We supply driverless transport systems to plant builders, who put our vehicles into their own production lines. They need a driverless pallet stacker that takes a loaded folding box from the floor and sets it on a conveyor or on another box, all shift, with nobody on board. It works indoors on dry concrete, among people, in aisles laid out for hand trucks. It must find its way without rails or wires in the floor. A fitter must be able to change the battery from the side without a crane.

We expect to buy 150 a year. This is a mid-priced product: purchase cost matters, but a stopped line costs more. The maker is an industrial-truck builder with machining, fabrication, finishing, electrical and assembly shops, and outside suppliers of castings, forgings, mouldings, gears, hydraulics and electronics.

| Need | Target or limit |
|---|---|
| Rated load | 1,000 kg, centre 500 mm from the fork heel |
| Lift | 1,500 mm, at 0.1 m/s or more laden |
| Boxes | 1,200 mm wide, 1,000 mm deep, open below; entry 100 mm high, clear from 65 to 400 mm each side of centre |
| Euro pallets, lighter loads | entered end-on: 228 mm openings beside a 145 mm block |
| Truck with forks | at most 2,000 long, 1,150 wide, 2,500 mm high |
| Mass with battery | at most 1,050 kg |
| Travel | 1.2 m/s or more |
| Stop with drive control failed | within 1.5 m, laden |
| Supply and duty | 24 V; 8 h at 12 moves an hour, each with a full lift and 100 m of travel |
| Floor | slopes to 2 %, gentle dips and crests to 10 mm |
| Safety | ISO 3691-4; people detected in both directions of travel |

---

**1. Carrying a tonne without a tonne of ballast**

The length limit leaves about 1,000 mm for the body. A counterbalanced truck would hold the load some 650 mm ahead of its front axle, with its own centre at most 450 mm behind. It would need 1,000 × 650 / 450 = 1,440 kg just to balance, against a limit of 1,050 kg. Legs outside a 1,200 mm box break the width limit.

So two low legs run under the load, and the forks close over them. The load centre then lies 37 mm inside the leg wheels' pivots.

**2. Forks and legs in a 100 mm opening**

- Each fork is an inverted channel 185 mm wide and 56 mm deep, with its top at 90 mm when lowered. It straddles a 125 mm leg whose top is at 62 mm.
- The pair measures 570 mm across, which also enters a Euro pallet.
- Each fork is folded from 6 mm S355, with two 12 mm ribs. The heel sees 500 kg × 9.81 × 0.5 m = 2.45 kN m, or about 2.53 with its own weight. On a section modulus of 21,250 mm³ that is about 120 MPa.

**3. Small rollers under a heavy leg**

Only rollers of about 70 mm fit under the forks. Laden, each leg carries about 6 kN, while one roller is rated at 500 kg (4.9 kN). Two fixed rollers would put all 6 kN on one of them at a crest. Each pair therefore rocks in a bogie by ±10°, which allows 18 mm between rollers 104 mm apart and keeps each at about 3 kN.

**4. One mast stage, and a ram of half the stroke**

- Single S355 channels reach 2,090 mm, well inside the height limit. A second stage would add uprights and rollers for nothing.
- A direct ram with 1,500 mm of stroke would be some 1,800 mm tall when closed and reach 3,300 mm at full lift, far over the height limit. A 750 mm ram instead lifts two pulleys, and two leaf chains double the travel.
- The bore is 50 mm (1,963 mm²). The load and about 88 kg of carriage need 2 × 1,088 × 9.81 / 1,963 = 10.9 MPa, or 109 bar before friction. The relief valve opens at 135 bar.
- The bought pump gives 7 L/min, so the forks rise at 0.12 m/s. A check valve holds the load, and a burst valve guards the hose.

**5. One steered drive wheel**

Two fixed wheels driven at different speeds would pivot the truck about their own axle, dragging the leg rollers sideways 1,102 mm away. One wheel steered ±90° pivots it between the legs, where the rollers nearly roll true.

- *Traction.* A 5 N m motor through 24:1 at 92 % efficiency gives 110 N m, or 957 N at the 115 mm wheel radius. Laden on a 2 % slope, with 2 % rolling drag, the truck needs 0.04 × 1,910 × 9.81 = 750 N.
- *Steering.* Turning on the spot takes about 0.6 × 5,200 N × 0.07 m / √8 = 77 N m. The servo, its 35:1 gearbox and the 110:18 ring give 244 N m.
- *Support.* A slewing ring hangs the drive from a 20 mm plate. Two sprung castors steady the body and give way by 15 mm, so the drive wheel stays down in a dip.

**6. A battery that is also ballast**

Peak torque needs 300 / 0.115 / 0.6 = 4.35 kN on the drive wheel. An estimated 4.9 kN rests there empty. A battery 150 kg lighter would take off 150 × 9.81 × 831 / 1,102 = 1.1 kN, and the wheel would slip. So the battery is lead-acid, 24 V and 240 Ah. It lies across the truck in a tray 208 mm wide and rolls out through a side door.

**7. Seeing over and around the load**

- The navigation laser stands on two arms ahead of the mast, with its window topping out at 2,230 mm. A raised box can hide its rearward view.
- Two safety scanners stand outside the front corners to see along both flanks. A third looks back under the raised forks.
- Two safety contacts in series feed the spring brake, so it works whatever the traction controller does.

**8. Leads that turn, leads that rise**

The motor's leads make a free hairpin above it and pass down through a fixed cleat; stop pins limit the twist. An energy chain serves the carriage. The traction motor (80 A) and the pump (120 A) together exceed the 160 A fuse, so the truck only creeps while lifting.

**Making 150 a year**

- Plates and covers are laser-cut and folded, because this volume doesn't pay for press tools. The legs are plasma-cut from 40 mm plate.
- Uprights, beams, cylinder barrel and rod are sawn from stock. Gland, piston, pulleys and pins are turned.
- The chassis is welded in a jig. Only then are the decks drilled and reamed for the drive plate, so weld distortion can't shift it.
- Steelwork is powder coated, and some small loose pieces, such as the lead bracket and the castor shims, are zinc plated.
- Drive, servo, slewing ring, castors, pump, chains, battery, scanners and controllers are bought.

**Assembly**

1. Weld, drill and coat the chassis, mast and arms.
2. Fit the bogies from below, then the castors.
3. Lower in the complete drive module, bolt it down and close the wheel hatch.
4. Fit the rear scanner and lower the carriage into the mast, then fit cylinder, crosshead and chains. Close the mast head.
5. Fit power pack, electronics, screen, navigation laser and corner scanners.
6. Roll in the battery, drop in its stops, and fit doors, front cover and hood.

**Service**

- The drive wheel comes off through the front hatch.
- Each castor loses a 3 mm shim for every 3 mm of drive tread worn.
- Driving out one spring pin and drawing the pivot pin frees a bogie.

**Check against the brief**

The model below doesn't yet have safety-rated detection of people ahead of lowered, empty forks; that, the tilt test and the open points below hold up its release.

| Target | Verdict |
|---|---|
| 1,000 kg at 500 mm | Static sums hold: fork heels 120 MPa of 355, leg rollers 3 kN of 4.9, cylinder 109 bar before friction of 135. Legs, mast and the fatigue of the heel welds are still to be worked out, then the whole truck proof-loaded |
| Lift 1,500 mm, 0.1 m/s | Met: 1,500 mm, 0.12 m/s |
| Box entry | Met: 90 mm high, forks from 100 to 285 mm off centre |
| Euro pallet | Met: 27 mm free inside, 15 mm outside |
| Onto a conveyor or another box | Height met: box feet reach 1,590 − 108 = 1,482 mm; a box is under 800 mm high. The legs need 70 mm free under a conveyor, which the buyer has yet to confirm |
| Size | Met: about 1,785 × 1,026 × 2,230 mm |
| Hand-truck aisles | Not shown: turning in with a box sweeps about 1,400 + 775 = 2,175 mm, plus clearance; the aisle width must be asked |
| Mass | Met on estimate: the parts add up to about 910 kg; to be weighed |
| Travel 1.2 m/s | Met body first: 1.5 m/s empty, 1.2 m/s laden. Forks first it is held to 0.3 m/s, but goes that way only to pick up and set down: of the 300 s for each move, 100 m at 1.2 m/s takes 83 s. The buyer's consent is open |
| Stop in 1.5 m | About 0.7 m on the level plus reaction, by estimate; to be tested. Down a 2 % slope it slows at only 0.83 m/s² and would need 1.36 m from 1.5 m/s, so the safety controller caps laden speed at 1.2 m/s: 1.2² / (2 × 0.83) = 0.87 m, which leaves 0.5 s for reaction |
| 24 V, 8 h | 24 V met. Lifting 120 W, driving 180 W and controls 215 W use 4.1 kWh of 4.6 usable when new; to be tested. Worn to 80 % capacity, the battery gives 3.7, so 8 h is missed before its life ends: it must grow, or be changed in mid-shift if the buyer agrees |
| Slope 2 % | Met: 750 N needed, 957 N rated |
| Dips and crests 10 mm | Met: 18 mm at the bogies, 15 mm at the castors |
| People detected both ways | Missed in part: the carriage blocks the rear scanner below about 130 mm of lift, and a box does so below about 170 mm. With a box the truck therefore goes forks first only at 200 mm of lift or more, where the rear scanner sees past it, and lowers only at a standstill. With lowered, empty forks it relies on fork-tip sensors at 0.3 m/s. For empty forks, safety-rated detection across the truck's full width must take the sensors' place; its kind and position have to be worked out, and it may cost length |
| ISO 3691-4 | To be assessed and tested |
| Side battery change | Width met: 208 mm tray, 288 mm opening. The roller trolley that must take the 209 kg battery at 131 mm height isn't designed yet |
| Guidance without rails or wires | Met in layout; accuracy to be tested, also with a raised box behind the laser |
| Mid-priced | Not costed |

Two weak spots stay open. With the full load at the top and a castor on its stop, the truck tips sideways at an estimated 7°, so it creeps whenever the forks are above 300 mm. A tilt test must prove that angle; if it falls short, the castors must stand wider apart, which costs width. The small rollers also can't climb a square 10 mm edge from rest: that takes about 5.9 kN, and the drive peaks at 2.6 kN. Whether the routes have such edges is still to be asked; each would need a ramp.

design.py (build123d, millimetres) builds the pieces and their assembly, and ends with product, the parts list, where each made piece names the folder of its shop programs. Its other words: bodies: what moves as one, the first standing still; joins: how the copies of a body hold; joints: a tree, each at 0 in the pose drawn; stops: copies that meet at the end of a range; couples: gears, screws, belts and cables; rolls: how it runs on the floor; springs: their two ends; cables: drawn only; order: each copy with the way it comes from, and how far; show: about six seconds of the product at work; along: threaded on before the wire is fixed; carries: the load of its use; yearly: how many are made in a year; spec: the ratings, loads, sizes and flows of such a product; drives: what moves each axis; tools: tool points with their payload; unit: two parts of one bought reducer or screw. Part 1 of 5:

FILE: design.py
"""Driverless fork-over pallet stacker: 1,000 kg, 1,500 mm lift, 24 V, one steered drive wheel.

x runs from the forks to the body and is 0 behind the mast; "right" is -y.
"""
from math import acos, ceil, cos, pi, radians, sin, sqrt, tan

from build123d import *


# ---- chassis
HALF = 450  # half the width
SKIN = 8
INNER = HALF - SKIN
UNDER = 25  # ground clearance
SIDE_TOP, SIDE_FRONT, NOTCH_X, SKIRT_TOP, FLARE_Z = 920, 659, 597, 322, 421
CREASE_X, CREASE_ANGLE, CREASE_R = 640, 30, 20  # the side plates' front edges turn in behind the cover
GUSSET_SCREW = (138, 983)
DOOR_X, DOOR_W, DOOR_Z, DOOR_H, DOOR_T, DOOR_GAP = 247, 282, 103, 696, 6, 3
LATCH_DX, LATCH_Z, BUFFER_DX, BUFFER_Z = 68, 745, 79, 391
WALL_T, BULK_X, BULK_T, BULK_TOP = 3, 368, 6, 910
FLOOR_Z, FLOOR_T, FLOOR_Y, SHELF_Z, SHELF_T = 100, 6, 425, 830, 5
DECK_Z, DECK_T, DECK_Y = 320, 12, 200
BUMPER_X, BUMPER_T, BUMPER_R = 677, 6, 8
HATCH_Y, HATCH_TOP, HATCH_LAP = 140, 296, 24  # opening through which the drive wheel is changed
HATCH_SCREWS = [(s * (HATCH_Y + HATCH_LAP / 2), z) for s in (-1, 1) for z in (50, 170, 290)]
HOSE_Y, HOSE_Z, RISER_Y, LEAK_Y = 100, 84, 175, -62  # ways for hoses and leads under the battery
BAY_X = BULK_X + BULK_T

# ---- legs and load rollers
TRACK, LEG_W, LEG_Z, LEG_T, LEG_TIP = 385, 125, 22, 40, -682
BOGIE_X, ROLLER_PITCH, ROLLER_D, ROLLER_W, HUB_D = -572, 104, 70, 60, 56
LINK_Y, LINK_T, LINK_NOSE, PIVOT_D, BUSH_D, AXLE_END = 32, 10, 88, 16, 18, 18
ROCK, LEDGE_X, LEDGE_T = 10, 75, 12  # a bogie climbs a step of 18 before its noses meet the rocking stops
SPRING_PIN_D, SPRING_PIN_L, SPRING_PIN_WALL, SPRING_PIN_CHAMFER, SPRING_PIN_SLOT = 5, 40, 1, 1, 0.6  # ISO 8752
SPRING_PIN_Y = 53  # through the leg's cheek and the pivot pin
WINDOW_X, WINDOW_Y, WINDOW_R = ROLLER_PITCH / 2 + ROLLER_D / 2 + 8, LINK_Y + LINK_T + 1.5, 6
LEG_TOP, PIVOT_Z, ROLLER_Z = LEG_Z + LEG_T, LEG_Z + LEG_T / 2, ROLLER_D / 2

# ---- mast
MAST_X, MAST_D, MAST_W, MAST_T, MAST_TOP, HEAD_TOP = 76, 140, 55, 15, 2090, 2150
MAST_FRONT, TIP_Y, WEB_Y = MAST_X + MAST_D / 2, INNER - MAST_W, INNER - MAST_T
CROSS_X = MAST_FRONT - MAST_T
YOKE_Z, YOKE_T = 830, 20  # plate that steadies the cylinder and anchors the chains
HEAD_SCREWS = [(MAST_X + dx, 2030) for dx in (-28, 28)]
DUCT, DUCT_Y, DUCT_Z, DUCT_TOP, GROMMET_Z = 25, 349, 1028, 1920, 995
SWITCH_Y, TOP_SWITCH_Z = -374, 1935
SCREEN_T, SCREEN_Y, SCREEN_Z = 4, 415, (1200, 1520, 1840)

# ---- carriage, drawn with the forks raised
FORK_TOP, FORK_LOW, LIFT = 1030, 90, 1500  # stroke
DOWN = FORK_TOP - FORK_LOW
HEEL_X, FORK_L, FORK_W, FORK_H, FORK_T, FORK_R = -35, 1000, 185, 56, 6, 14
NOSE_L, NOSE_FLARE, NOSE_HALF, NOSE_BAR_X, NOSE_BAR_Z = 200, 20, 45, 22 - FORK_L, -26
BACK_T, BACK_TOP, CHEEK_Y, CHEEK_T, RIB_T = 12, 1408, 365, 15, 12
BACK_X, BEAM_Z = HEEL_X + BACK_T, FORK_TOP + 20
RIB_Y = (FORK_T + RIB_T - FORK_W / 2, FORK_W / 2 - FORK_T)
NOTCH_HALF, TIP_LEAD_Y, TIP_LEAD_Z = 67, 61, 1006  # the carriage plate's notch over a leg, and the way of a fork tip's lead through it
GUIDE_Z, GUIDE_D, GUIDE_W = (1045, 1365), 109.5, 28  # mast rollers
LUG_Z, LUG_T, EYE_Z, LOAD_SENSOR = 1150, 20, 1290, (-190, 1135)
TRAIL_Y, TRAIL_Z = -295, (1160, 1010)  # energy chain and its two end boxes

# ---- lift cylinder and chains
RAM_X, ROD_D, BARREL_D, BORE, BASE_H, SPIGOT, PISTON_H, SOCKET = 66, 40, 60, 50, 44, 10, 40, 8
COLLAR_D, COLLAR_BORE, COLLAR_H, COLLAR_LAP, GLAND_THREAD, GLAND_L, LEAK_Z = 75, 53, 97, 35, 58, 44, 44
STOP_TUBE_D, STOP_TUBE_WALL, STOP_TUBE_L = 48.3, 3.6, 120  # keeps the two guide bands 152 apart at full lift; the rod holds it clear of the honed bore
LEAD_IN, LEAD_IN_L = 1.2, 4.5  # 15 degree chamfers for the seals
PULLEY_LOW, PULLEY_D, PULLEY_W, CHAIN_Y, CHAIN_T, SEAT_DROP = 1150, 96, 34, 80, 15, 18
CROSSHEAD_D, KEEPER_R, KEEPER_T, KEEPER_Y, KEEPER_SPACER = 60, 58, 3, 30, 30
STEP_R, JOURNAL_R, BEARING_CORNER = 4, 0.8, 1  # the crosshead's shoulders; the corner of a 6205 clears the journal's radius
BASE_SCREWS = [(-20, 0), (20, 0)]
PORT_D, PORT_PITCH, PORT_FACE = 16.66, 1.337, 26  # G3/8 oil port; it faces left, so that the hose's nut lies in the open between the uprights
VALVE_L, UNION_L, FERRULE_END = 40, 10, 52
ANCHOR_D, ANCHOR_L, ANCHOR_HEAD, ANCHOR_H, ANCHOR_PIN, CLIP_Z, SPLIT_PIN_Z = 16, 88, 24, 35, 27, 20.2, -82
LEAF_PITCH, LEAF_T, LEAF_STEP = 15.875, 2.4, 2.5  # leaf chain BL534 (ISO 4347 LH1034), 3 x 4, laced 1-2-1-2-1
COMB_W, COMB_H, COMB_SLOT, COMB_Y = 20, 16.5, 5.2, (-1.5 * LEAF_STEP, 1.5 * LEAF_STEP)
ANCHOR_UP = 32  # leaves 20 at each end of a chain to take up its wear
VALVE_Y = PORT_FACE + 2
PISTON_Z = LEG_TOP + BASE_H + SPIGOT + DOWN / 2
PULLEY_Z = PULLEY_LOW + DOWN / 2
ROD_Z = PISTON_Z + PISTON_H - SOCKET
ROD_L = PULLEY_Z - SEAT_DROP - ROD_Z
GLAND_Z = LEG_TOP + BASE_H + SPIGOT + LIFT / 2 + PISTON_H + STOP_TUBE_L + GLAND_L
COLLAR_Z = GLAND_Z - COLLAR_H  # its weld lies above the piston's travel
BARREL_L = COLLAR_Z + COLLAR_LAP - LEG_TOP - BASE_H

# ---- drive and steering
STEER_X, WHEEL_D, WHEEL_W, LAY_Y = 530, 230, 70, 75
WHEEL_Z = WHEEL_D / 2
HELICAL, BEVEL = 4, 6
INPUT_D, INPUT_PLAY, INPUT_LEAD_IN, INPUT_Z, INPUT_TOP = 20, 0.03, 1, 305, 330  # the motor's keyed shaft slides into the gearbox's input socket, 20 H7/f7
MODULE, RING_TEETH, PINION_TEETH, PINION_W, BACKLASH = 2.5, 110, 18, 25, 0.15
PINION_Y = -MODULE * (RING_TEETH + PINION_TEETH) / 2
GAUGE_ANGLE = 54  # where the steering encoder's pinion meets the ring
RING_Z, RING_H, PINION_Z, PLATE_T, NECK_TOP, MOTOR_H = 285, 27, 288, 20, 345, 200
PLATE_TOP, MOTOR_TOP = DECK_Z + PLATE_T, NECK_TOP + MOTOR_H
OUTER_R, INNER_R, STOP_ANGLE, STOP_PIN, RACE_PILOT = 124, 99, 98, 10, 180
PLATE_SCREWS = [(x, s * 228) for x in (-110, 0, 110) for s in (-1, 1)]
PLATE_DOWELS = [(x, -228) for x in (-55, 55)]
CASTOR_X, CASTOR_Y, CASTOR_H, CASTOR_D, CASTOR_TRAIL, CASTOR_HEAD = 495, 320, 239, 125, 40, 210
CASTOR_PIVOT, CASTOR_STOP, CASTOR_SWING, SPRING_Z = (45, 115), (10, 135), 10, 136  # the swing lifts the wheel 15
SHIMS, SHIM_T = 2, 3  # one comes out for each 3 that the drive wheel's tread wears
CASTOR_SCREWS = [(x, y) for x in (-70, 70) for y in (-52.5, 52.5)]
PACK_X, PACK_Y, PACK_Z, FOOT_Z, FOOT_T, TANK_HALF = 470, 320, 590, -30, 6, 80
MOUNT_H, MOUNT_STUD, MOUNT_X, MOUNT_Y = 20, 18, (-58, 62), 100  # four buffers stand evenly round the pack's centre of mass, 42 N on each
MOUNTS = [(x, s * MOUNT_Y) for x in MOUNT_X for s in (-1, 1)]
CONSOLE_T, CONSOLE_R, CONSOLE_ARM, CONSOLE_LOW, CONSOLE_TOP = 8, 12, 32, 420, PACK_Z + FOOT_Z - MOUNT_H
CONSOLE_SCREWS = [(PACK_Y + y, z) for y in (-65, 65) for z in (435, 495)]

# ---- battery and electrics
BATTERY_X, BATTERY_W, BATTERY_L, BATTERY_H, CELLS, CELL_T, CELL_H = 259, 208, 800, 462, 12, 66, 425
TRACK_L, TRACK_H, TRACK_W, TRACK_T, TRACK_ROLLER = 840, 25, 40, 2.5, 22
TRACK_ROLLERS, TRACK_SCREWS = range(-400, 401, 100), (-350, -150, 150, 350)
TRACK_X = BATTERY_W / 2 + 1 + TRACK_T  # the guide flanges stand 1 off the tray
RETAINER_Y, RETAINER_T, RETAINER_TONGUE = BATTERY_L / 2 + 5, 6, 80
BATTERY_Z = FLOOR_Z + FLOOR_T + TRACK_H
PLUG_Y, PLUG_Z, PLUG_SCREWS = -250, 619, [(45, 0), (78, 0)]  # DIN 43589 battery connector, 160 A
SINK_T, SINK_Y, SINK_Z = 10, (-430, 170), (655, 900)
SINK_SCREWS = [(y, z) for y in (-305, 155) for z in (670, 885)]
CLEAT_AT, CLEAT_D, CLEAT_T, CLEAT_FOOT = (497, -75, 930), 24, 3, 890  # holds the motor's leads above their controller
CLEAT_WAYS = {"U": (50, 11), "encoder": (25, 7), "V": (0, 11), "brake": (-18, 6), "speed": (-32, 7), "W": (-50, 11)}  # y, diameter
CLEAT_SCREWS = (-66, 66)
BOARD_AT, BOARD_L, BOARD_W, BOARD_T, STANDOFF = (258, 160), 150, 110, 1.6, 10
BOARD_SCREWS = [(x, y) for x in (-70, 70) for y in (-50, 50)] + [(-12, 39), (12, -39)]
BOARD_TERMINALS = {name: (24 * (k % 5 - 2), -1 if k < 5 else 1) for k, name in enumerate(
    ("supply", "can", "enable", "low switch", "top switch", "right lamp", "left lamp", "horn", "valve", "forks"))}  # x, and which long edge
SHELF_TOP = SHELF_Z + SHELF_T
# name: length, width, height, on the heat sink or the shelf, place there, rows of sockets, the sockets' names (None: a blank place)
UNITS = {
    "Main fuse": (100, 50, 30, "sink", (-375, 715), 1, ("battery", "main", "control")),
    "Line contactor": (100, 70, 70, "sink", (-375, 835), 1, ("in", "out", "coil", "mirror")),
    "Steering controller": (160, 100, 45, "sink", (-235, 778), 2, ("minus", "plus", "motor", "encoder", "zero", "logic", "can", "torque off")),
    "Traction controller": (200, 150, 60, "sink", (-75, 778), 3, ("minus", "can", "plus", "logic", "encoder", "torque off", None, None, "brake", "U", "V", "W")),
    "Pump controller": (160, 100, 45, "sink", (85, 778), 2, ("minus", "plus", "can", "logic", "torque off", "service", "motor plus", "motor minus")),
    "Safety controller": (190, 120, 50, "shelf", (258, -335), 3, (
        "supply", "computer", "forks", "right stop", "left stop", "rear scanner", "right scanner", "left scanner", "valve",
        "speed", "angle", "height", "pressure", "coil", "mirror", "Steering controller", "Traction controller", "Pump controller",
        "brake in", "brake", "mode", "reset", "pendant")),
    "Vehicle computer": (190, 170, 50, "shelf", (258, -170), 2, ("supply", "radio", "safety", "obstacle", "right laser", "left laser", "board", "pendant", "can", "panel")),
    "Radio": (120, 80, 30, "shelf", (258, 0), 1, ("computer", "aerial")),
    "Converter": (170, 90, 40, "shelf", (258, 330), 1, ("plus", "minus", "computer", "safety", "board")),
}
HORN_AT, LEAD_Y = (-345, 480), (-100, -60)
# name: hole, wall
GROMMETS = {"Grommet": (36, WALL_T), "Riser grommet": (36, BULK_T), "Lead grommet": (30, BULK_T), "Deck grommet": (30, DECK_T), "Foot grommet": (20, MAST_T),
            "Hose grommet": (26, MAST_T), "Head grommet": (20, SKIN)}
FOOT_HOLES, HEAD_HOLE = [(285, HOSE_Z + 4), (LEAK_Y, HOSE_Z)], (10 - DUCT_Y, TOP_SWITCH_Z + 45)

# ---- covers
HOOD_T, HOOD_R, HOOD_REAR, HOOD_X, HOOD_Z, HOOD_EAVE, HOOD_TOP, HOOD_SLOPE = 2, 2, 152, 698, 922, 1011, 1116, 33
HOOD_RUN = (HOOD_TOP - HOOD_EAVE) / tan(radians(HOOD_SLOPE))
HOOD_SCREWS = [(172, -220), (172, 220)]
LAMP_AT, STOP_AT, AERIAL_X, PANEL_HOLE = (471, 62), (555, 150), 350, 22.3  # x, and the way down the shoulder
PANEL_SCREWS = [(u, v) for u in (-45, 45) for v in (-80, 80)]
COVER_Z, COVER_TOP, RAIL_T, RAIL_Y, RAIL_Z = 324, 985, 6, 412, (355, 658, 961)
COVER_X = HOOD_X - HOOD_T
REST_Y, REST_T = 426, 6

# ---- corner scanners, about the scanner's axis with x pointing out of the corner
CORNER_X, CORNER_Y = 690, HALF + 3  # outside the side plates and ahead of the bumper, so that all 270 degrees are free
CORNER_BACK = (CORNER_X + CORNER_Y - NOTCH_X - INNER) / sqrt(2)  # to the bumper's wing
GUARD_R, GUARD_T, GUARD_Z, GUARD_TOP, GUARD_BACK, CAP_BACK, CAP_Z, CAP_SLOPE = 59, 3, 106, 306, 71, 42, 316, 41
GUARD_SCREW_X, GUARD_SCREW_Z, CAP_SCREWS, LUG_W = -58, (163, 283), [(37, -35), (37, 35)], 26
KERB_T, KERB_TOP, TAB_T = 5, 78, 6
SCANNER_W, SCANNER_TOP, SCANNER_PLUG, BRACKET_T = 90, 222, -25, 4
SCANNER_SCREWS, BRACKET_SCREWS = [(-25, 200), (5, 200)], [(-28, 236), (28, 236)]  # a hole and a slot each, to level the scan
WING_HOLE_Z, DECK_HOLE_X = 272, -112
REAR_Y, REAR_UP = 185, 35  # a third scanner looks back under the raised forks

# ---- overhead bracket
ARM_T, ARM_R, ARM_X, ARM_ANGLE, ARM_DEEP, ARM_SLIM, NOSE_X, NOSE_T, NOSE_Z = 5, 6, 148, 44, 128, 70, 533, 8, 1977
LASER_X, LASER_LIFT, LASER_DECK_X, LASER_DECK_Z = 463, 75, 380, 2047
LASER_SCREWS = [(x, y) for x in (-20, 20) for y in (-35, 35)]
FORK_SCREW_Z, CRADLE_HALF, CRADLE_AT, CRADLE_TILT = (2005, 2065), 60, (603, 0, 1890), 15
CRADLE_PIVOTS, CURTAIN_HEADS = [(25, 116), (80, 120)], [(74, 54), (74, 80), (74, 94)]
CURTAIN_HALF, CURTAIN_SCREWS, CURTAIN_SOCKET = 51, [(-30, 40), (30, 40)], (0, 82)

# ---- the load: folding pallet box 1,200 x 1,000
BOX_X, BOX_RIM, BOX_LID = -555, 82, 640
BOX_CATCHES, BOX_CLIPS, BOX_RIVETS = (-204, 216), (-219, 214), [(-233, 404), (233, 404)]

PITCH = {3: 0.5, 4: 0.7, 5: 0.8, 6: 1, 8: 1.25, 10: 1.5, 12: 1.75, 16: 2}
CLINCH = {5: 6.4, 6: 8.7}  # holes for self-clinching nuts
BEARING_PRESS, PIN_PRESS = 0.02, 0.03
CUT = Mode.SUBTRACT
X, Y, Z = Vector(1, 0, 0), Vector(0, 1, 0), Vector(0, 0, 1)
SIDES = (-1, 1)


# ================================================================ features
def level(z):
    return Plane.XY.offset(z)


def across(x):
    """Sketch in y and z; grows toward +x."""
    return Plane.YZ.offset(x)


def side(y):
    """Sketch in x and z; grows toward -y."""
    return Plane.XZ.offset(-y)


def at(point, up):
    return Location(Plane(origin=point, z_dir=up))


def rect(u0, u1, v0, v1, r=0):
    return [(u0, v0, r), (u1, v0, r), (u1, v1, r), (u0, v1, r)]


def both(corners):
    """An outline from its half at positive u."""
    return [*corners, *[(-c[0], *c[1:]) for c in reversed(corners)]]


def circle_of(r, count, start=0):
    return [(r * cos(radians(start + k * 360 / count)), r * sin(radians(start + k * 360 / count))) for k in range(count)]


def outline(plane, corners):
    """A sketch through corners (u, v) or (u, v, radius)."""
    with BuildSketch(plane) as sketch:
        Polygon(*[c[:2] for c in corners], align=None)
        for u, v, *r in corners:
            if r and r[0]:
                fillet(sketch.vertices().sort_by_distance((u, v, 0))[0], r[0])
    return sketch.sketch


def slab(plane, corners, depth, mode=Mode.ADD):
    extrude(outline(plane, corners), amount=depth, dir=plane.z_dir, mode=mode)


def discs(plane, d, points, depth, mode=Mode.ADD):
    with BuildSketch(plane) as sketch:
        with Locations(*points):
            Circle(d / 2)
    extrude(sketch.sketch, amount=depth, dir=plane.z_dir, mode=mode)


def disc(plane, d, depth, centre=(0, 0), mode=Mode.ADD):
    discs(plane, d, [centre], depth, mode)


def holes(plane, d, points, depth):
    discs(plane, d, points, depth, CUT)


def slot(plane, d, a, b, depth):
    """Cuts a slot between the centres a and b."""
    with BuildSketch(plane) as sketch:
        SlotCenterPoint(((a[0] + b[0]) / 2, (a[1] + b[1]) / 2), b, d)
    extrude(sketch.sketch, amount=depth, dir=plane.z_dir, mode=CUT)


def hexagon(plane, flats, depth, mode=Mode.ADD):
    slab(plane, circle_of(flats / sqrt(3), 6), depth, mode)


def lathe(profile, plane=Plane.XY, mode=Mode.ADD):
    """Revolves (radius, height) corners about the plane's normal."""
    section = Plane(plane.origin, plane.x_dir, -plane.y_dir)
    revolve(outline(section, profile), Axis(plane.origin, plane.z_dir), mode=mode)


def fold(plane, a, b, angle, t, r):
    """Bends sheet of thickness t at its edge a-b, toward the plane's normal if the angle is positive.
    The flange grows to the left of a-b; its plane is returned, with u from a to b."""
    start, end = plane.from_local_coords(a), plane.from_local_coords(b)
    along, normal = (end - start).normalized(), plane.z_dir
    hinge = Axis(start + normal * (t + r if angle > 0 else -r), along if angle > 0 else -along)
    revolve(outline(Plane(start, along, along.cross(normal)), rect(0, (end - start).length, 0, t)), hinge, abs(angle))
    return Plane(hinge.position + (start - hinge.position).rotate(hinge, abs(angle)), along, normal.rotate(hinge, abs(angle)))


def involute(teeth, start, steps):
    """Corners round a 20 degree spur wheel whose first tooth points to the angle start."""
    pitch_r = MODULE * teeth / 2
    base, root, tip = pitch_r * cos(radians(20)), pitch_r - 1.25 * MODULE, pitch_r + MODULE
    roll = lambda r: tan(acos(min(base / r, 1))) - acos(min(base / r, 1))
    low = max(base, root)
    radii = sorted({root, *(low + (tip - low) * k / steps for k in range(steps + 1))})
    flank = [(r, (pi * MODULE / 2 - BACKLASH) / 2 / pitch_r + roll(pitch_r) - roll(r)) for r in radii]
    tooth = [(r, -a) for r, a in flank] + flank[::-1]
    return [[(r * cos(a + turn), r * sin(a + turn)) for r, a in tooth] for turn in (radians(start) + 2 * pi * k / teeth for k in range(teeth))]


def pinion_outline(z):
    with BuildSketch(level(z)) as sketch:
        with BuildLine():
            teeth = involute(PINION_TEETH, 0, 4)
            for tooth, following in zip(teeth, teeth[1:] + teeth[:1]):
                half = len(tooth) // 2
                Line(*tooth[:2])
                Spline(*tooth[1:half])
                RadiusArc(tooth[half - 1], tooth[half], -MODULE * (PINION_TEETH / 2 + 1))
                Spline(*tooth[half:-1])
                Line(*tooth[-2:])
                Line(tooth[-1], following[0])
        make_face()
    return sketch.sketch


def units_on(where):
    return [name for name in UNITS if UNITS[name][3] == where]


def unit_place(name):
    where, (a, b) = UNITS[name][3:5]
    return Location(Plane((BAY_X + SINK_T, a, b), Z, X)) if where == "sink" else Pos(a, b, SHELF_TOP)


def unit_holes(name):
    length, width = UNITS[name][:2]
    return [(s * (length / 2 - 7), t * (width / 2 - 12)) for s in SIDES for t in (SIDES if width > 80 else (s,))]


def unit_sockets(name):
    length, width, *_, rows, names = UNITS[name]
    step = (length - 48) / (ceil(len(names) / rows) - 1)
    return {socket: ((k // rows) * step - (length - 48) / 2, (k % rows - (rows - 1) / 2) * width / rows) for k, socket in enumerate(names) if socket}


def unit_screws(where):
    return [unit_place(n) * Pos(*p, 4) for n in units_on(where) for p in unit_holes(n)]


def corner(s):
    return Pos(CORNER_X, s * CORNER_Y, 0) * Rot(0, 0, s * 45)


def shoulder(s, x, down):
    """A place on the hood's side slope."""
    return Pos(x, s * (HALF - HOOD_RUN), HOOD_TOP) * Rot(-s * HOOD_SLOPE, 0, 0) * Pos(0, s * down, HOOD_T)


def brow(y, down):
    """A place on the hood's front slope."""
    return Pos(HOOD_X - HOOD_RUN, y, HOOD_TOP) * Rot(0, HOOD_SLOPE, 0) * Pos(down, 0, HOOD_T)


CRADLE = Pos(*CRADLE_AT) * Rot(0, -CRADLE_TILT, 0)
REAR = Pos(MAST_FRONT - CORNER_BACK, REAR_Y, REAR_UP) * Rot(0, 0, 180)
REAR_SCREWS = [(REAR_Y + y, REAR_UP + z) for y, z in BRACKET_SCREWS]
CAP = Pos(-CAP_BACK, 0, CAP_Z) * Rot(0, CAP_SLOPE, 0)
PANEL = brow(0, 75)
LAMPS, STOPS = [shoulder(s, *LAMP_AT) for s in SIDES], [shoulder(s, *STOP_AT) for s in SIDES]
AERIAL, KEY, PENDANT = Pos(AERIAL_X, 0, HOOD_TOP + HOOD_T), brow(190, 90), brow(250, 90)
RESET = brow(130, 90)  # beside the touch panel
HOOD_FITTINGS = [*LAMPS, *STOPS, AERIAL, KEY, PENDANT, RESET]
BOX_SCREWS = [(0, -38), (0, 38)]
ENCODER_AT = (330, 150)


# ================================================================ chassis, welded from S355 and S235
def make_side_plate_right():
    with BuildPart() as plate:
        plane, angle = side(-INNER), radians(CREASE_ANGLE)
        slab(plane, [(0, UNDER, 8), (NOTCH_X, UNDER), (NOTCH_X, SKIRT_TOP), (CREASE_X, SKIRT_TOP), (CREASE_X, SIDE_TOP),
                     (210, SIDE_TOP), (150, SIDE_TOP + 60), (150, 1024), (102, 1024, 10), (102, 938, 4), (0, 938, 20)], SKIN)
        reach = (COVER_X - RAIL_T - CREASE_X - (CREASE_R + SKIN) * sin(angle)) / cos(angle)  # to the cover rail
        slab(fold(plane, (CREASE_X, SIDE_TOP), (CREASE_X, SKIRT_TOP), -CREASE_ANGLE, SKIN, CREASE_R), rect(0, SIDE_TOP - SKIRT_TOP, 0, reach), SKIN)
        half = DOOR_W / 2 + DOOR_GAP
        slab(plane, rect(DOOR_X - half, DOOR_X + half, DOOR_Z, DOOR_Z + DOOR_H + DOOR_GAP, 4), SKIN, CUT)
        holes(plane, 6.6, [GUSSET_SCREW], SKIN)
    return plate.part


def make_side_plate_left():
    with BuildPart() as plate:
        add(mirror(make_side_plate_right(), Plane.XZ, mode=Mode.PRIVATE))
    return plate.part


def make_upright_right():
    with BuildPart() as upright:
        slab(level(UNDER), rect(-MAST_D / 2, MAST_D / 2, 0, MAST_W), MAST_TOP - UNDER)
        slab(level(UNDER), rect(MAST_T - MAST_D / 2, MAST_D / 2 - MAST_T, MAST_T, MAST_W), MAST_TOP - UNDER, CUT)
        holes(side(MAST_T), 10, [(x - MAST_X, z) for x, z in HEAD_SCREWS], MAST_T)
        holes(side(12), 6, [(GUSSET_SCREW[0] - MAST_X, GUSSET_SCREW[1])], 12)
        holes(across(MAST_D / 2), 5, [(INNER - SCREEN_Y, z) for z in SCREEN_Z], -12)
    return upright.part


def make_upright_left():
    with BuildPart() as upright:
        add(mirror(make_upright_right(), Plane.YZ, mode=Mode.PRIVATE))
    return upright.part


def make_leg():
    with BuildPart() as leg:
        edge = [(LEG_TIP, LEG_W / 2, 20), (MAST_FRONT + 20, LEG_W / 2), (MAST_FRONT + 90, 35), (BULK_X, 35)]
        slab(level(LEG_Z), edge + [(c[0], -c[1], *c[2:]) for c in reversed(edge)], LEG_T)
        slab(level(LEG_Z), rect(BOGIE_X - WINDOW_X, BOGIE_X + WINDOW_X, -WINDOW_Y, WINDOW_Y, WINDOW_R), LEG_T, CUT)
        holes(side(LEG_W / 2), PIVOT_D, [(BOGIE_X, PIVOT_Z)], LEG_W)
        holes(level(LEG_Z), SPRING_PIN_D, [(BOGIE_X, SPRING_PIN_Y)], LEG_T)
    return leg.part


def make_rocking_stop():
    """A solid ledge, welded flush into a corner of the leg's window; a link's nose lands under it with 2 kN."""
    with BuildPart() as stop:
        inner = ROLLER_W / 2 + 2
        slab(level(-LEDGE_T / 2), [(LEDGE_X, inner, 2), (WINDOW_X, inner), (WINDOW_X, WINDOW_Y, WINDOW_R), (LEDGE_X, WINDOW_Y)], LEDGE_T)
    return stop.part


def make_foot_crosspiece():
    with BuildPart() as plate:
        slab(across(CROSS_X), rect(-TIP_Y, TIP_Y, UNDER, 200), MAST_T)
        for s in SIDES:
            slab(across(CROSS_X), rect(s * TRACK / 2 - LEG_W / 2 - 1.2, s * TRACK / 2 + LEG_W / 2 + 1.2, 0, LEG_TOP), MAST_T, CUT)
        holes(across(CROSS_X), GROMMETS["Hose grommet"][0], [(HOSE_Y, HOSE_Z)], MAST_T)
        holes(across(CROSS_X), GROMMETS["Foot grommet"][0], FOOT_HOLES, MAST_T)
        holes(across(CROSS_X), 12, [(SWITCH_Y, HOSE_Z)], MAST_T)
        holes(across(CROSS_X), 5, [(ENCODER_AT[0] + y, ENCODER_AT[1] + z) for y, z in BOX_SCREWS], MAST_T)
    return plate.part


def make_cylinder_seat():
    """Its scallops run out along the legs, where the toes are ground flush."""
    with BuildPart() as plate:
        plane, rear, half, tongue, toe = level(LEG_TOP - 25), 22, (TRACK - LEG_W) / 2, 36, 4
        slab(plane, rect(rear, CROSS_X, -half, half), 25)
        holes(plane, half - toe - tongue, [(rear, s * (half - toe + tongue) / 2) for s in SIDES], 25)
        holes(plane, 9, [(RAM_X + x, y) for x, y in BASE_SCREWS], 25)
    return plate.part


def make_middle_crosspiece():
    with BuildPart() as bar:
        slab(across(CROSS_X), rect(-TIP_Y, TIP_Y, YOKE_Z + YOKE_T, YOKE_Z + YOKE_T + 100), MAST_T)
    return bar.part


def make_anchor_plate():
    with BuildPart() as plate:
        edge = [(RAM_X - 46, 22, 20), (RAM_X - 18, 50, 20), (RAM_X + 15, 56), (RAM_X + 24, 110, 10), (MAST_FRONT, 150)]
        slab(level(YOKE_Z), edge + [(c[0], -c[1], *c[2:]) for c in reversed(edge)], YOKE_T)
        holes(level(YOKE_Z), BARREL_D + 1.5, [(RAM_X, 0)], YOKE_T)
        holes(level(YOKE_Z), 17.5, [(RAM_X + PULLEY_D / 2, s * CHAIN_Y) for s in SIDES], YOKE_T)
    return plate.part


ARCH = [(250, 1985, 60), (335, 1885, 20), (WEB_Y, 1875, 5)]


def make_top_crosspiece():
    with BuildPart() as plate:
        slab(across(MAST_FRONT), both([*ARCH, (WEB_Y, MAST_TOP - 8)]), SKIN)
        holes(across(MAST_FRONT), 12, [(SWITCH_Y, TOP_SWITCH_Z)], SKIN)
        holes(across(MAST_FRONT), GROMMETS["Head grommet"][0], [HEAD_HOLE], SKIN)
    return plate.part


def make_mast_screen():
    """Keeps hands from the chains and the carriage."""
    with BuildPart() as screen:
        plane = across(MAST_FRONT)
        slab(plane, both([(HALF - HOOD_RUN, HOOD_TOP + 6), (WEB_Y, HOOD_EAVE + 22, 5), *[(y - 2 * (y < WEB_Y), z - 4, r) for y, z, r in reversed(ARCH)]]), SCREEN_T)
        holes(plane, 6.5, [(s * SCREEN_Y, z) for s in SIDES for z in SCREEN_Z], SCREEN_T)
    return screen.part


def make_cable_duct():
    with BuildPart() as duct:
        slab(level(0), rect(-DUCT / 2, DUCT / 2, -DUCT / 2, DUCT / 2, 3), DUCT_TOP - DUCT_Z)
        slab(level(0), rect(2 - DUCT / 2, DUCT / 2 - 2, 2 - DUCT / 2, DUCT / 2 - 2, 1), DUCT_TOP - DUCT_Z, CUT)
    return duct.part


def make_battery_floor():
    with BuildPart() as plate:
        plane, tongue, gap = level(FLOOR_Z), RETAINER_TONGUE / 2 + 0.5, RETAINER_T / 2 + 0.3
        slab(plane, rect(MAST_FRONT, BULK_X, -FLOOR_Y, FLOOR_Y), FLOOR_T)
        holes(plane, 6, [(BATTERY_X + s * (TRACK_X - TRACK_W / 2), y) for s in SIDES for y in TRACK_SCREWS], FLOOR_T)
        for s in SIDES:
            slab(plane, rect(BULK_X - 6, BULK_X + 6, s * RISER_Y - 18, s * RISER_Y + 18, 3), FLOOR_T, CUT)
            slab(plane, rect(BATTERY_X - tongue, BATTERY_X + tongue, s * RETAINER_Y - gap, s * RETAINER_Y + gap), FLOOR_T, CUT)
    return plate.part


def make_rear_wall():
    with BuildPart() as wall:
        plane, top = across(MAST_FRONT), HOOD_TOP - 2 * WALL_T
        slab(plane, both([(WEB_Y, FLOOR_Z + FLOOR_T), (WEB_Y, HOOD_EAVE + 10), (HALF - HOOD_RUN + 4, top - 4), (260, top - 4), (260, top)]), WALL_T)
        flange = fold(plane, (-260, top), (260, top), 90, WALL_T, WALL_T)
        slab(flange, [(0, 0), (520, 0), (520, 35, 5), (0, 35, 5)], WALL_T)
        holes(level(top), CLINCH[5], HOOD_SCREWS, 2 * WALL_T)
        holes(plane, GROMMETS["Grommet"][0], [(y, GROMMET_Z) for y in (-DUCT_Y, DUCT_Y, REAR_Y)], WALL_T)
        holes(plane, 20, [(TRAIL_Y, TRAIL_Z[1])], WALL_T)
        holes(plane, CLINCH[5], [(TRAIL_Y + y, TRAIL_Z[1] + z) for y, z in BOX_SCREWS] + REAR_SCREWS, WALL_T)
        holes(plane, 6.6, [(PLUG_Y + y, PLUG_Z) for y, _ in PLUG_SCREWS], WALL_T)
    return wall.part


def make_bulkhead():
    """Keeps the battery's gas from the contactor and the pump motor."""
    with BuildPart() as plate:
        plane = across(BULK_X)
        slab(plane, rect(-INNER, INNER, UNDER, BULK_TOP), BULK_T)
        holes(plane, GROMMETS["Riser grommet"][0], [(s * RISER_Y, HOSE_Z) for s in SIDES], BULK_T)
        holes(plane, GROMMETS["Lead grommet"][0], [(y, PLUG_Z) for y in LEAD_Y], BULK_T)
        holes(plane, 6, [*SINK_SCREWS, *CONSOLE_SCREWS, HORN_AT], BULK_T)
    return plate.part


def make_shelf():
    with BuildPart() as plate:
        slab(level(SHELF_Z), rect(MAST_FRONT + WALL_T, BULK_X, -INNER, INNER), SHELF_T)
        holes(level(SHELF_Z), 5, [(p.position.X, p.position.Y) for p in unit_screws("shelf")], SHELF_T)
        holes(level(SHELF_Z), 3, [(BOARD_AT[0] + x, BOARD_AT[1] + y) for x, y in BOARD_SCREWS], SHELF_T)
    return plate.part


def make_deck():
    """Both decks are drilled for the drive plate from one jig, once the chassis is welded."""
    with BuildPart() as plate:
        plane, chamfer_line = level(-DECK_T / 2), CORNER_X + CORNER_Y - (CORNER_BACK + BUMPER_T) * sqrt(2)
        slab(plane, [(BAY_X, DECK_Y), (BUMPER_X, DECK_Y), (BUMPER_X, chamfer_line - BUMPER_X, 10), (chamfer_line - INNER, INNER), (BAY_X, INNER)], DECK_T)
        holes(plane, 10, [(STEER_X + x, y) for x, y in PLATE_SCREWS if y > 0], DECK_T)
        holes(plane, STOP_PIN + PIN_PRESS, [(STEER_X + x, -y) for x, y in PLATE_DOWELS], DECK_T)
        holes(plane, GROMMETS["Deck grommet"][0], [tuple((corner(1) * Pos(DECK_HOLE_X, 0, 0)).position)[:2]], DECK_T)
    return plate.part


def make_castor_shelf():
    with BuildPart() as plate:
        slab(level(-DECK_T / 2), [(BAY_X, 230), (CASTOR_X + 90, 246, 15), (CASTOR_X + 90, INNER), (BAY_X, INNER)], DECK_T)
        holes(level(-DECK_T / 2), 10, [(CASTOR_X + x, CASTOR_Y + y) for x, y in CASTOR_SCREWS], DECK_T)
    return plate.part


def make_bumper():
    with BuildPart() as bumper:
        plane, high, setback = across(BUMPER_X), SKIRT_TOP - UNDER, (BUMPER_R + BUMPER_T) * tan(radians(22.5))
        point = NOTCH_X + INNER - BUMPER_X - BUMPER_T  # where front and wing would meet
        knee = point - setback
        slab(plane, [(0, HATCH_TOP), (HATCH_Y, HATCH_TOP, 20), (HATCH_Y, UNDER), (knee, UNDER), (knee, SKIRT_TOP), (0, SKIRT_TOP)], BUMPER_T)
        wing = fold(plane, (knee, SKIRT_TOP), (knee, UNDER), -45, BUMPER_T, BUMPER_R)
        slab(wing, rect(0, high, 0, (INNER - point) * sqrt(2) - setback), BUMPER_T)
        back = Plane(corner(1) * Location(across(-CORNER_BACK - BUMPER_T)))
        holes(back, 5, BRACKET_SCREWS, BUMPER_T)
        holes(back, GROMMETS["Lead grommet"][0], [(0, WING_HOLE_Z)], BUMPER_T)
        holes(plane, 6, [p for p in HATCH_SCREWS if p[0] > 0], BUMPER_T)
        mirror(about=Plane.XZ)
    return bumper.part


def make_wheel_hatch():
    """Steered to the left lock, the wheel shows its screws here."""
    with BuildPart() as hatch:
        plane, half = across(BUMPER_X + BUMPER_T), HATCH_Y + HATCH_LAP
        slab(plane, rect(-half, half, UNDER, HATCH_TOP + HATCH_LAP, 8), BUMPER_T)
        holes(plane, 6.6, HATCH_SCREWS, BUMPER_T)
    return hatch.part


def make_cover_rail():
    with BuildPart() as rail:
        plane, half = across(COVER_X - RAIL_T), COVER_TOP - RAIL_Z[1]
        slab(plane, rect(RAIL_Y - 16, INNER - 2, -half, half, 3), RAIL_T)
        holes(plane, 6, [(RAIL_Y, z - RAIL_Z[1]) for z in RAIL_Z], RAIL_T)
    return rail.part


def make_scanner_kerb():
    with BuildPart() as kerb:
        plane, high = side(KERB_T - GUARD_R), KERB_TOP - UNDER
        slab(plane, rect(-CAP_BACK, 0, UNDER, KERB_TOP), KERB_T)
        slab(fold(plane, (0, KERB_TOP), (0, UNDER), -180, KERB_T, GUARD_R - KERB_T), rect(0, high, 0, CAP_BACK), KERB_T)
    return kerb.part


def make_scanner_sole():
    """Its two ears are the neck that holds the kerb off the bumper."""
    with BuildPart() as sole:
        plane, r, ear = level(UNDER), GUARD_R - KERB_T, -20
        knee = r - 2 * KERB_T
        disc(plane, 2 * r, KERB_T)
        slab(plane, rect(-2 * r, ear + 6, -r, r), KERB_T, CUT)
        slab(plane, rect(-CORNER_BACK, 0, -knee, knee), KERB_T)
        for a, b in (((-CORNER_BACK, knee), (ear, knee)), ((ear, -knee), (-CORNER_BACK, -knee))):
            slab(fold(plane, a, b, 90, KERB_T, KERB_T), rect(0, CORNER_BACK + ear, 0, KERB_TOP - UNDER - 2 * KERB_T), KERB_T)
        holes(plane, 20, [(0, 0)], KERB_T)  # drain
    return sole.part


def make_guard_lug():
    with BuildPart() as lug:
        slab(side(TAB_T / 2), rect(-CORNER_BACK, GUARD_SCREW_X + 10, -LUG_W / 2, LUG_W / 2), TAB_T)
        holes(side(TAB_T / 2), 5, [(GUARD_SCREW_X, 0)], TAB_T)
    return lug.part


# ================================================================ overhead bracket and mast head
def make_arm_right():
    with BuildPart() as arm:
        plane, knee, low = side(-INNER), ARM_T + ARM_R, MAST_TOP - ARM_DEEP
        length = (NOSE_X - ARM_X - knee * sin(radians(ARM_ANGLE))) / cos(radians(ARM_ANGLE))
        slab(plane, [(12, low, 14), (ARM_X, low), (ARM_X, MAST_TOP), (12, MAST_TOP, 14)], ARM_T)
        web = fold(plane, (ARM_X, MAST_TOP), (ARM_X, low), -ARM_ANGLE, ARM_T, ARM_R)
        slab(web, [(0, 0), (ARM_DEEP, 0), (ARM_SLIM, length), (knee, length), (knee, 70), (knee + 5, 70, 2), (knee + 5, 64, 2), (0, 64)], ARM_T)
        slab(fold(web, (knee, 70), (knee, length), -90, ARM_T, ARM_R), rect(0, length - 70, 0, 34), ARM_T)
    return arm.part


def make_arm_left():
    with BuildPart() as arm:
        add(mirror(make_arm_right(), Plane.XZ, mode=Mode.PRIVATE))
    return arm.part


def make_nose_plate():
    with BuildPart() as plate:
        slab(across(NOSE_X), both([(65, NOSE_Z, 5), (90, MAST_TOP - ARM_SLIM - 5, 5), (90, MAST_TOP)]), NOSE_T)
        holes(across(NOSE_X), 6, [(s * 30, z) for s in SIDES for z in FORK_SCREW_Z], NOSE_T)
    return plate.part


def make_laser_deck():
    """Lies between the webs of the two arms."""
    with BuildPart() as plate:
        plane, angle = level(LASER_DECK_Z), radians(ARM_ANGLE)
        web = lambda x: INNER - ARM_R * (1 - cos(angle)) - (x - ARM_X - ARM_R * sin(angle)) * tan(angle)
        slab(plane, [(x, s * web(x)) for x, s in ((LASER_DECK_X, -1), (NOSE_X, -1), (NOSE_X, 1), (LASER_DECK_X, 1))], ARM_T)
        holes(plane, 5.5, [(LASER_X + x, y) for x, y in LASER_SCREWS], ARM_T)
    return plate.part


def make_sensor_fork():
    with BuildPart() as fork:
        plane, knee, high = across(NOSE_X + NOSE_T), CRADLE_HALF - 4, MAST_TOP - NOSE_Z
        slab(plane, rect(0, knee, NOSE_Z, MAST_TOP), 4)
        cheek = fold(plane, (knee, MAST_TOP), (knee, NOSE_Z), 90, 4, 4)
        slab(cheek, [(0, 0), (high, 0), (high, 20, 10), (78, 119, 8), (40, 119, 8), (52, 20, 10), (0, 14, 4)], 4)
        holes(plane, 6.6, [(30, z) for z in FORK_SCREW_Z], 4)
        pivots = [(CRADLE * Pos(a, 0, b)).position for a, b in CRADLE_PIVOTS]
        holes(side(CRADLE_HALF + 4), 6.6, [(p.X, p.Z) for p in pivots], 4)
        mirror(about=Plane.XZ)
    return fork.part


def make_sensor_cradle():
    with BuildPart() as cradle:
        plane, knee = across(0), CRADLE_HALF - 6
        slab(plane, [(0, 6), (48, 6), (48, 100), (knee, 100), (knee, 135), (0, 135)], 3)
        slab(fold(plane, (knee, 135), (knee, 100), 90, 3, 3), [(0, 0), (35, 0), (35, 88, 8), (0, 88, 8)], 3)
        slab(fold(plane, (48, 6), (0, 6), 90, 3, 3), [(0, 0), (48, 0), (48, 74), (0, 74, 6)], 3)
        holes(side(CRADLE_HALF), CLINCH[6], CRADLE_PIVOTS, 3)
        holes(plane, 5.5, CURTAIN_SCREWS[1:], 3)
        mirror(about=Plane.XZ)
        holes(plane, 16, [CURTAIN_SOCKET], 3)
    return cradle.part


def make_head_plate():
    """Hangs in the channel; its lower edge stops the top mast roller."""
    with BuildPart() as plate:
        rear, front, low = MAST_X - MAST_D / 2 + MAST_T + 1, CROSS_X - 1, GUIDE_Z[1] + LIFT - DOWN + GUIDE_D / 2
        slab(side(0), [(rear, low, 5), (front, low, 5), (front, MAST_TOP), (112, MAST_TOP), (112, HEAD_TOP, 4), (8, HEAD_TOP, 4), (8, MAST_TOP), (rear, MAST_TOP)], MAST_T)
        holes(side(0), 11, HEAD_SCREWS, MAST_T)
    return plate.part


def make_head_beam():
    with BuildPart() as beam:
        slab(side(WEB_Y - MAST_T), rect(-40, 40, -20, 20, 8), 2 * (WEB_Y - MAST_T))
        slab(side(WEB_Y - MAST_T), rect(-36, 36, -16, 16, 4), 2 * (WEB_Y - MAST_T), CUT)
        holes(level(-20), 5, [(0, 0)], 4)  # vent
    return beam.part


# ================================================================ bogies
def make_bogie_link():
    """At either end of the swing, a nose lies flat under a rocking stop."""
    with BuildPart() as link:
        drop, root = ROLLER_Z - PIVOT_Z, LEDGE_X - 4
        nose = lambda x: (LEG_T / 2 - LEDGE_T - x * sin(radians(ROCK))) / cos(radians(ROCK))
        slab(side(0), both([(62, drop - 18, 30), (LINK_NOSE, -19, 3), (LINK_NOSE, nose(LINK_NOSE), 1), (root, nose(root), 4), (63, 11, 12), (30, 17, 40)]), LINK_T)
        holes(side(0), AXLE_END, [(s * ROLLER_PITCH / 2, drop) for s in SIDES], LINK_T)
        holes(side(0), BUSH_D, [(0, 0)], LINK_T)
    return link.part


def shaft_profile(half):
    """The profile of a solid of revolution that is the same at both ends, from the corners above its middle."""
    return [*half, *[(r, -z, *round_) for r, z, *round_ in reversed(half)]]

def make_bogie_pin():
    with BuildPart() as pin:
        r, end = (PIVOT_D - 0.05) / 2, LEG_W / 2 - 1
        lathe(shaft_profile([(r, end - 1), (r - 1, end), (0, end)]))
        holes(side(r), SPRING_PIN_D, [(0, SPRING_PIN_Y)], 2 * r)
        holes(level(-end), 6, [(0, 0)], 14)  # M6: turns the cross hole into line, and draws the pin
    return pin.part


def make_roller_axle():
    with BuildPart() as axle:
        r, end = (AXLE_END + 0.05) / 2, LINK_Y + LINK_T
        lathe(shaft_profile([(10, LINK_Y - 0.3), (9.7, LINK_Y), (r, LINK_Y), (r, end - 0.8), (r - 0.5, end), (0, end)]))
    return axle.part


def make_roller_hub():
    """Steel core of a bought load roller."""
    with BuildPart() as hub:
        end, seat = ROLLER_W / 2, (47 - BEARING_PRESS) / 2  # for 6204
        lathe(shaft_profile([(HUB_D / 2, end - 0.5), (HUB_D / 2 - 0.5, end), (seat + 0.5, end), (seat, end - 0.5), (seat, end - 14), (20, end - 14)]))
    return hub.part


def make_roller_tyre():
    with BuildPart() as tyre:
        end, r = ROLLER_W / 2 - 0.5, ROLLER_D / 2
        lathe([(HUB_D / 2, -end), (r - 0.4, -end, 2), (r, 0), (r - 0.4, end, 2), (HUB_D / 2, end)])
    return tyre.part


# ================================================================ carriage
def make_fork():
    """About the middle of its heel's top edge."""
    with BuildPart() as fork:
        plane, knee, straight = level(-FORK_T), FORK_W / 2 - FORK_T - FORK_R, FORK_L - NOSE_L
        ear, relief, flare = FORK_W / 2 - 2.5, -straight - FORK_T, tan(radians(NOSE_FLARE))
        shoulder_x = NOSE_BAR_X + (FORK_W / 2 - NOSE_HALF) / flare
        tip = [(relief, knee), (relief, ear, 3), (shoulder_x, ear, 20), (-FORK_L, ear - (FORK_L + shoulder_x) * flare, 20), (-FORK_L, 0)]
        slab(plane, [(0, 0), (0, knee), *tip], FORK_T)
        web = fold(plane, (-straight, knee), (0, knee), -90, FORK_T, FORK_R)
        slab(web, rect(0, straight, 0, FORK_H - FORK_T - FORK_R), FORK_T)
        mirror(about=Plane.XZ)
    return fork.part


def make_fork_rib():
    """Welded to the carriage plate at its heel; runs on past the butt weld between web and nose."""
    with BuildPart() as rib:
        top, end = -FORK_T - FORK_R, NOSE_L - FORK_L - 35
        slab(side(0), [(0, top), (end, top), (end, top - 15), (-520, 4 - FORK_H), (0, 4 - FORK_H)], RIB_T)
    return rib.part


def make_fork_nose():
    """Flares to the fork's full width and carries its webs on to the tip."""
    with BuildPart() as nose:
        plane, top, shallow, deep, t, r = across(NOSE_BAR_X), -FORK_T, 40, FORK_H - FORK_T, FORK_T, FORK_R
        first, second = ((r + t) * tan(radians(angle / 2)) for angle in (90 - NOSE_FLARE, NOSE_FLARE))
        knee, flank = NOSE_HALF - first, (FORK_W / 2 - NOSE_HALF) / sin(radians(NOSE_FLARE))
        wing_l, tail_l = flank - first - second, NOSE_L - FORK_L - NOSE_BAR_X - flank * cos(radians(NOSE_FLARE)) - second
        slab(plane, rect(0, knee, top - shallow, top), t)
        wing = fold(plane, (knee, top), (knee, top - shallow), 90 - NOSE_FLARE, t, r)
        slab(wing, [(0, 0), (shallow, 0), (deep, wing_l), (0, wing_l)], t)
        slab(fold(wing, (0, wing_l), (deep, wing_l), NOSE_FLARE, t, r), rect(0, deep, 0, tail_l), t)
        mirror(about=Plane.XZ)
        holes(plane, 12, [(0, NOSE_BAR_Z)], t)
    return nose.part


def make_carriage_plate():
    with BuildPart() as plate:
        plane, half, low = across(HEEL_X), CHEEK_Y + CHEEK_T + 8, UNDER + DOWN
        slab(plane, rect(-half, half, low, BACK_TOP, 10), BACK_T)
        for s in SIDES:
            inner, outer, lead = (s * (TRACK / 2 + y) for y in (-NOTCH_HALF, NOTCH_HALF, 2 * TIP_LEAD_Y - NOTCH_HALF))
            slab(plane, rect(inner, outer, low - 10, LEG_TOP + DOWN, 4), BACK_T, CUT)  # its top lands on the leg; its sides leave 7.5 for the ribs' welds
            slab(plane, rect(lead, outer, low - 10, TIP_LEAD_Z + 4, 4), BACK_T, CUT)
            slab(plane, rect(s * 235 - 95, s * 235 + 95, 1225, 1350, 25), BACK_T, CUT)
        slab(plane, rect(-90, 90, 1225, 1350, 25), BACK_T, CUT)
        holes(plane, 12, [LOAD_SENSOR], BACK_T)
        holes(plane, 5, [(TRAIL_Y + y, TRAIL_Z[0] + z) for y, z in BOX_SCREWS], BACK_T)
    return plate.part


def make_cheek():
    with BuildPart() as cheek:
        low, front = FORK_TOP - 45, MAST_X + 39
        slab(side(0), [(BACK_X, low), (front, low, 15), (front, BACK_TOP - 4, 15), (BACK_X, BACK_TOP - 4)], CHEEK_T)
        slab(side(0), rect(25, 85, 1115, 1255, 25), CHEEK_T, CUT)
        holes(side(0), 45.6, [(MAST_X, z) for z in GUIDE_Z], CHEEK_T)
        holes(side(0), 6, [(MAST_X + 10, EYE_Z)], CHEEK_T)
    return cheek.part


def make_heel_beam():
    with BuildPart() as beam:
        slab(side(CHEEK_Y), rect(-20, 20, -40, 40, 8), 2 * CHEEK_Y)
        slab(side(CHEEK_Y), rect(-15, 15, -35, 35, 3), 2 * CHEEK_Y, CUT)
        holes(level(-40), 5, [(0, 0)], 5)  # vent
    return beam.part


def make_heel_gusset():
    """Takes the push of a fork's rib into the heel beam."""
    with BuildPart() as gusset:
        low, top = FORK_TOP - FORK_H, BEAM_Z - 40
        slab(side(0), [(BACK_X, low), (BACK_X + 12, low), (BACK_X + 40, top - 6), (BACK_X + 40, top), (BACK_X, top)], RIB_T)
    return gusset.part


def make_chain_lug():
    with BuildPart() as lug:
        x = RAM_X - PULLEY_D / 2
        slab(level(LUG_Z), [(BACK_X, -40), (x + 21, -19, 12), (x + 21, 19, 12), (BACK_X, 40)], LUG_T)
        holes(level(LUG_Z), 17.5, [(x, 0)], LUG_T)
    return lug.part


def make_roller_stub():
    """About the cheek's outer face."""
    with BuildPart() as stub:
        seat = 10 + GUIDE_W
        lathe([(0, -CHEEK_T + 4), (21.5, -CHEEK_T + 4), (22.5, -CHEEK_T + 5), (22.5, 0), (28, 0), (28, 10), (22.5, 10), (22.5, seat),
               (21.25, seat), (21.25, seat + 1.85), (22.5, seat + 1.85), (22.5, 42.5), (22, 43), (10.5, 43), (10, 42.5), (10, 31), (0, 31)])  # groove for DIN 471 45
    return stub.part


def make_side_guide():
    with BuildPart() as guide:
        lathe([(0, 33), (9.5, 33), (10.04, 34), (10.04, 44), (18, 44), (18, 45.7), (17, 46.7), (0, 46.7)])
    return guide.part


# ================================================================ lift cylinder and chain gear
def make_cylinder_base():
    with BuildPart() as base:
        r, top = BARREL_D / 2, BASE_H + SPIGOT
        lathe([(0, 0), (r - 1, 0), (r, 1), (r, BASE_H - 3), (r - 3, BASE_H), (BORE / 2 - 0.15, BASE_H), (BORE / 2 - 0.15, top - 1), (BORE / 2 - 1.15, top), (0, top)])
        port = (0, HOSE_Z - LEG_TOP)
        holes(level(port[1] - 5), 10, [(0, 0)], top)
        holes(side(PORT_FACE), 26, [port], -10)
        holes(side(PORT_FACE), PORT_D, [port], 18)
        holes(side(PORT_FACE), 8, [port], PORT_FACE)
        holes(level(0), 8, BASE_SCREWS, 22)
    return base.part


def make_cylinder_barrel():
    with BuildPart() as barrel:
        lathe([(BORE / 2, 0), (BARREL_D / 2, 0), (BARREL_D / 2, BARREL_L), (BORE / 2 + LEAD_IN, BARREL_L), (BORE / 2, BARREL_L - LEAD_IN_L)])
    return barrel.part


def make_cylinder_collar():
    """Its bore is wider than the piston seal, which first meets the barrel's chamfer."""
    with BuildPart() as collar:
        r, thread, lap, bore, floor = COLLAR_D / 2, GLAND_THREAD / 2, BARREL_D / 2 + 0.1, COLLAR_BORE / 2, COLLAR_H - 30
        lathe([(lap, 0), (r - 1, 0), (r, 1), (r, COLLAR_H - 1), (r - 1, COLLAR_H), (thread, COLLAR_H), (thread, floor + 5), (thread + 0.5, floor + 5), (thread + 0.5, floor),
               (bore + 0.7, floor), (bore, floor - 2), (bore, COLLAR_LAP), (lap, COLLAR_LAP)])
        holes(side(0), 10, [(0, LEAK_Z)], r)  # M10 x 1: the room above the piston breathes and drains to the tank
    return collar.part


GLAND_GROOVES = [(ROD_D + 3, -32, -20), (ROD_D + 10, -16, -8), (ROD_D + 8, 6, 10)]  # guide band, rod seal, wiper
WIPER_MOUTH = ROD_D + 5  # open, so that the wiper's lip stands out of the gland
O_RING_Z = -38.5


def make_gland():
    with BuildPart() as gland:
        bore, spigot, thread, r = ROD_D / 2 + 0.15, COLLAR_BORE / 2 - 0.04, GLAND_THREAD / 2, COLLAR_D / 2
        lathe([(bore, -GLAND_L), (spigot - 0.5, -GLAND_L), (spigot, 1 - GLAND_L), (spigot, -24), (thread - 1.5, -24), (thread, -22.5), (thread, -4), (thread - 1.5, -4), (thread - 1.5, 0),
               (r, 0), (r, 11), (r - 1, 12), (WIPER_MOUTH / 2, 12), (WIPER_MOUTH / 2, 8), (bore, 8)])
        lathe(rect(COLLAR_BORE / 2 - 2.45, BORE, O_RING_Z - 2, O_RING_Z + 2), mode=CUT)
        for d, z0, z1 in GLAND_GROOVES:
            lathe(rect(0, d / 2, z0, z1), mode=CUT)
        holes(level(5), 6, circle_of(31, 2), 7)  # for a pin spanner
    return gland.part


def make_ram_rod():
    with BuildPart() as rod:
        lathe([(0, 0), (ROD_D / 2, 0), (ROD_D / 2, ROD_L - LEAD_IN_L), (ROD_D / 2 - LEAD_IN, ROD_L), (0, ROD_L)])
        holes(level(0), 12, [(0, 0)], 28)
        holes(level(ROD_L - 28), 12, [(0, 0)], 28)
    return rod.part


def make_stop_tube():
    with BuildPart() as tube:
        lathe(rect(STOP_TUBE_D / 2 - STOP_TUBE_WALL, STOP_TUBE_D / 2, 0, STOP_TUBE_L))
    return tube.part


PISTON_SEAL_Z, PISTON_BAND_Z, BAND_T = 8, 20, 1.5
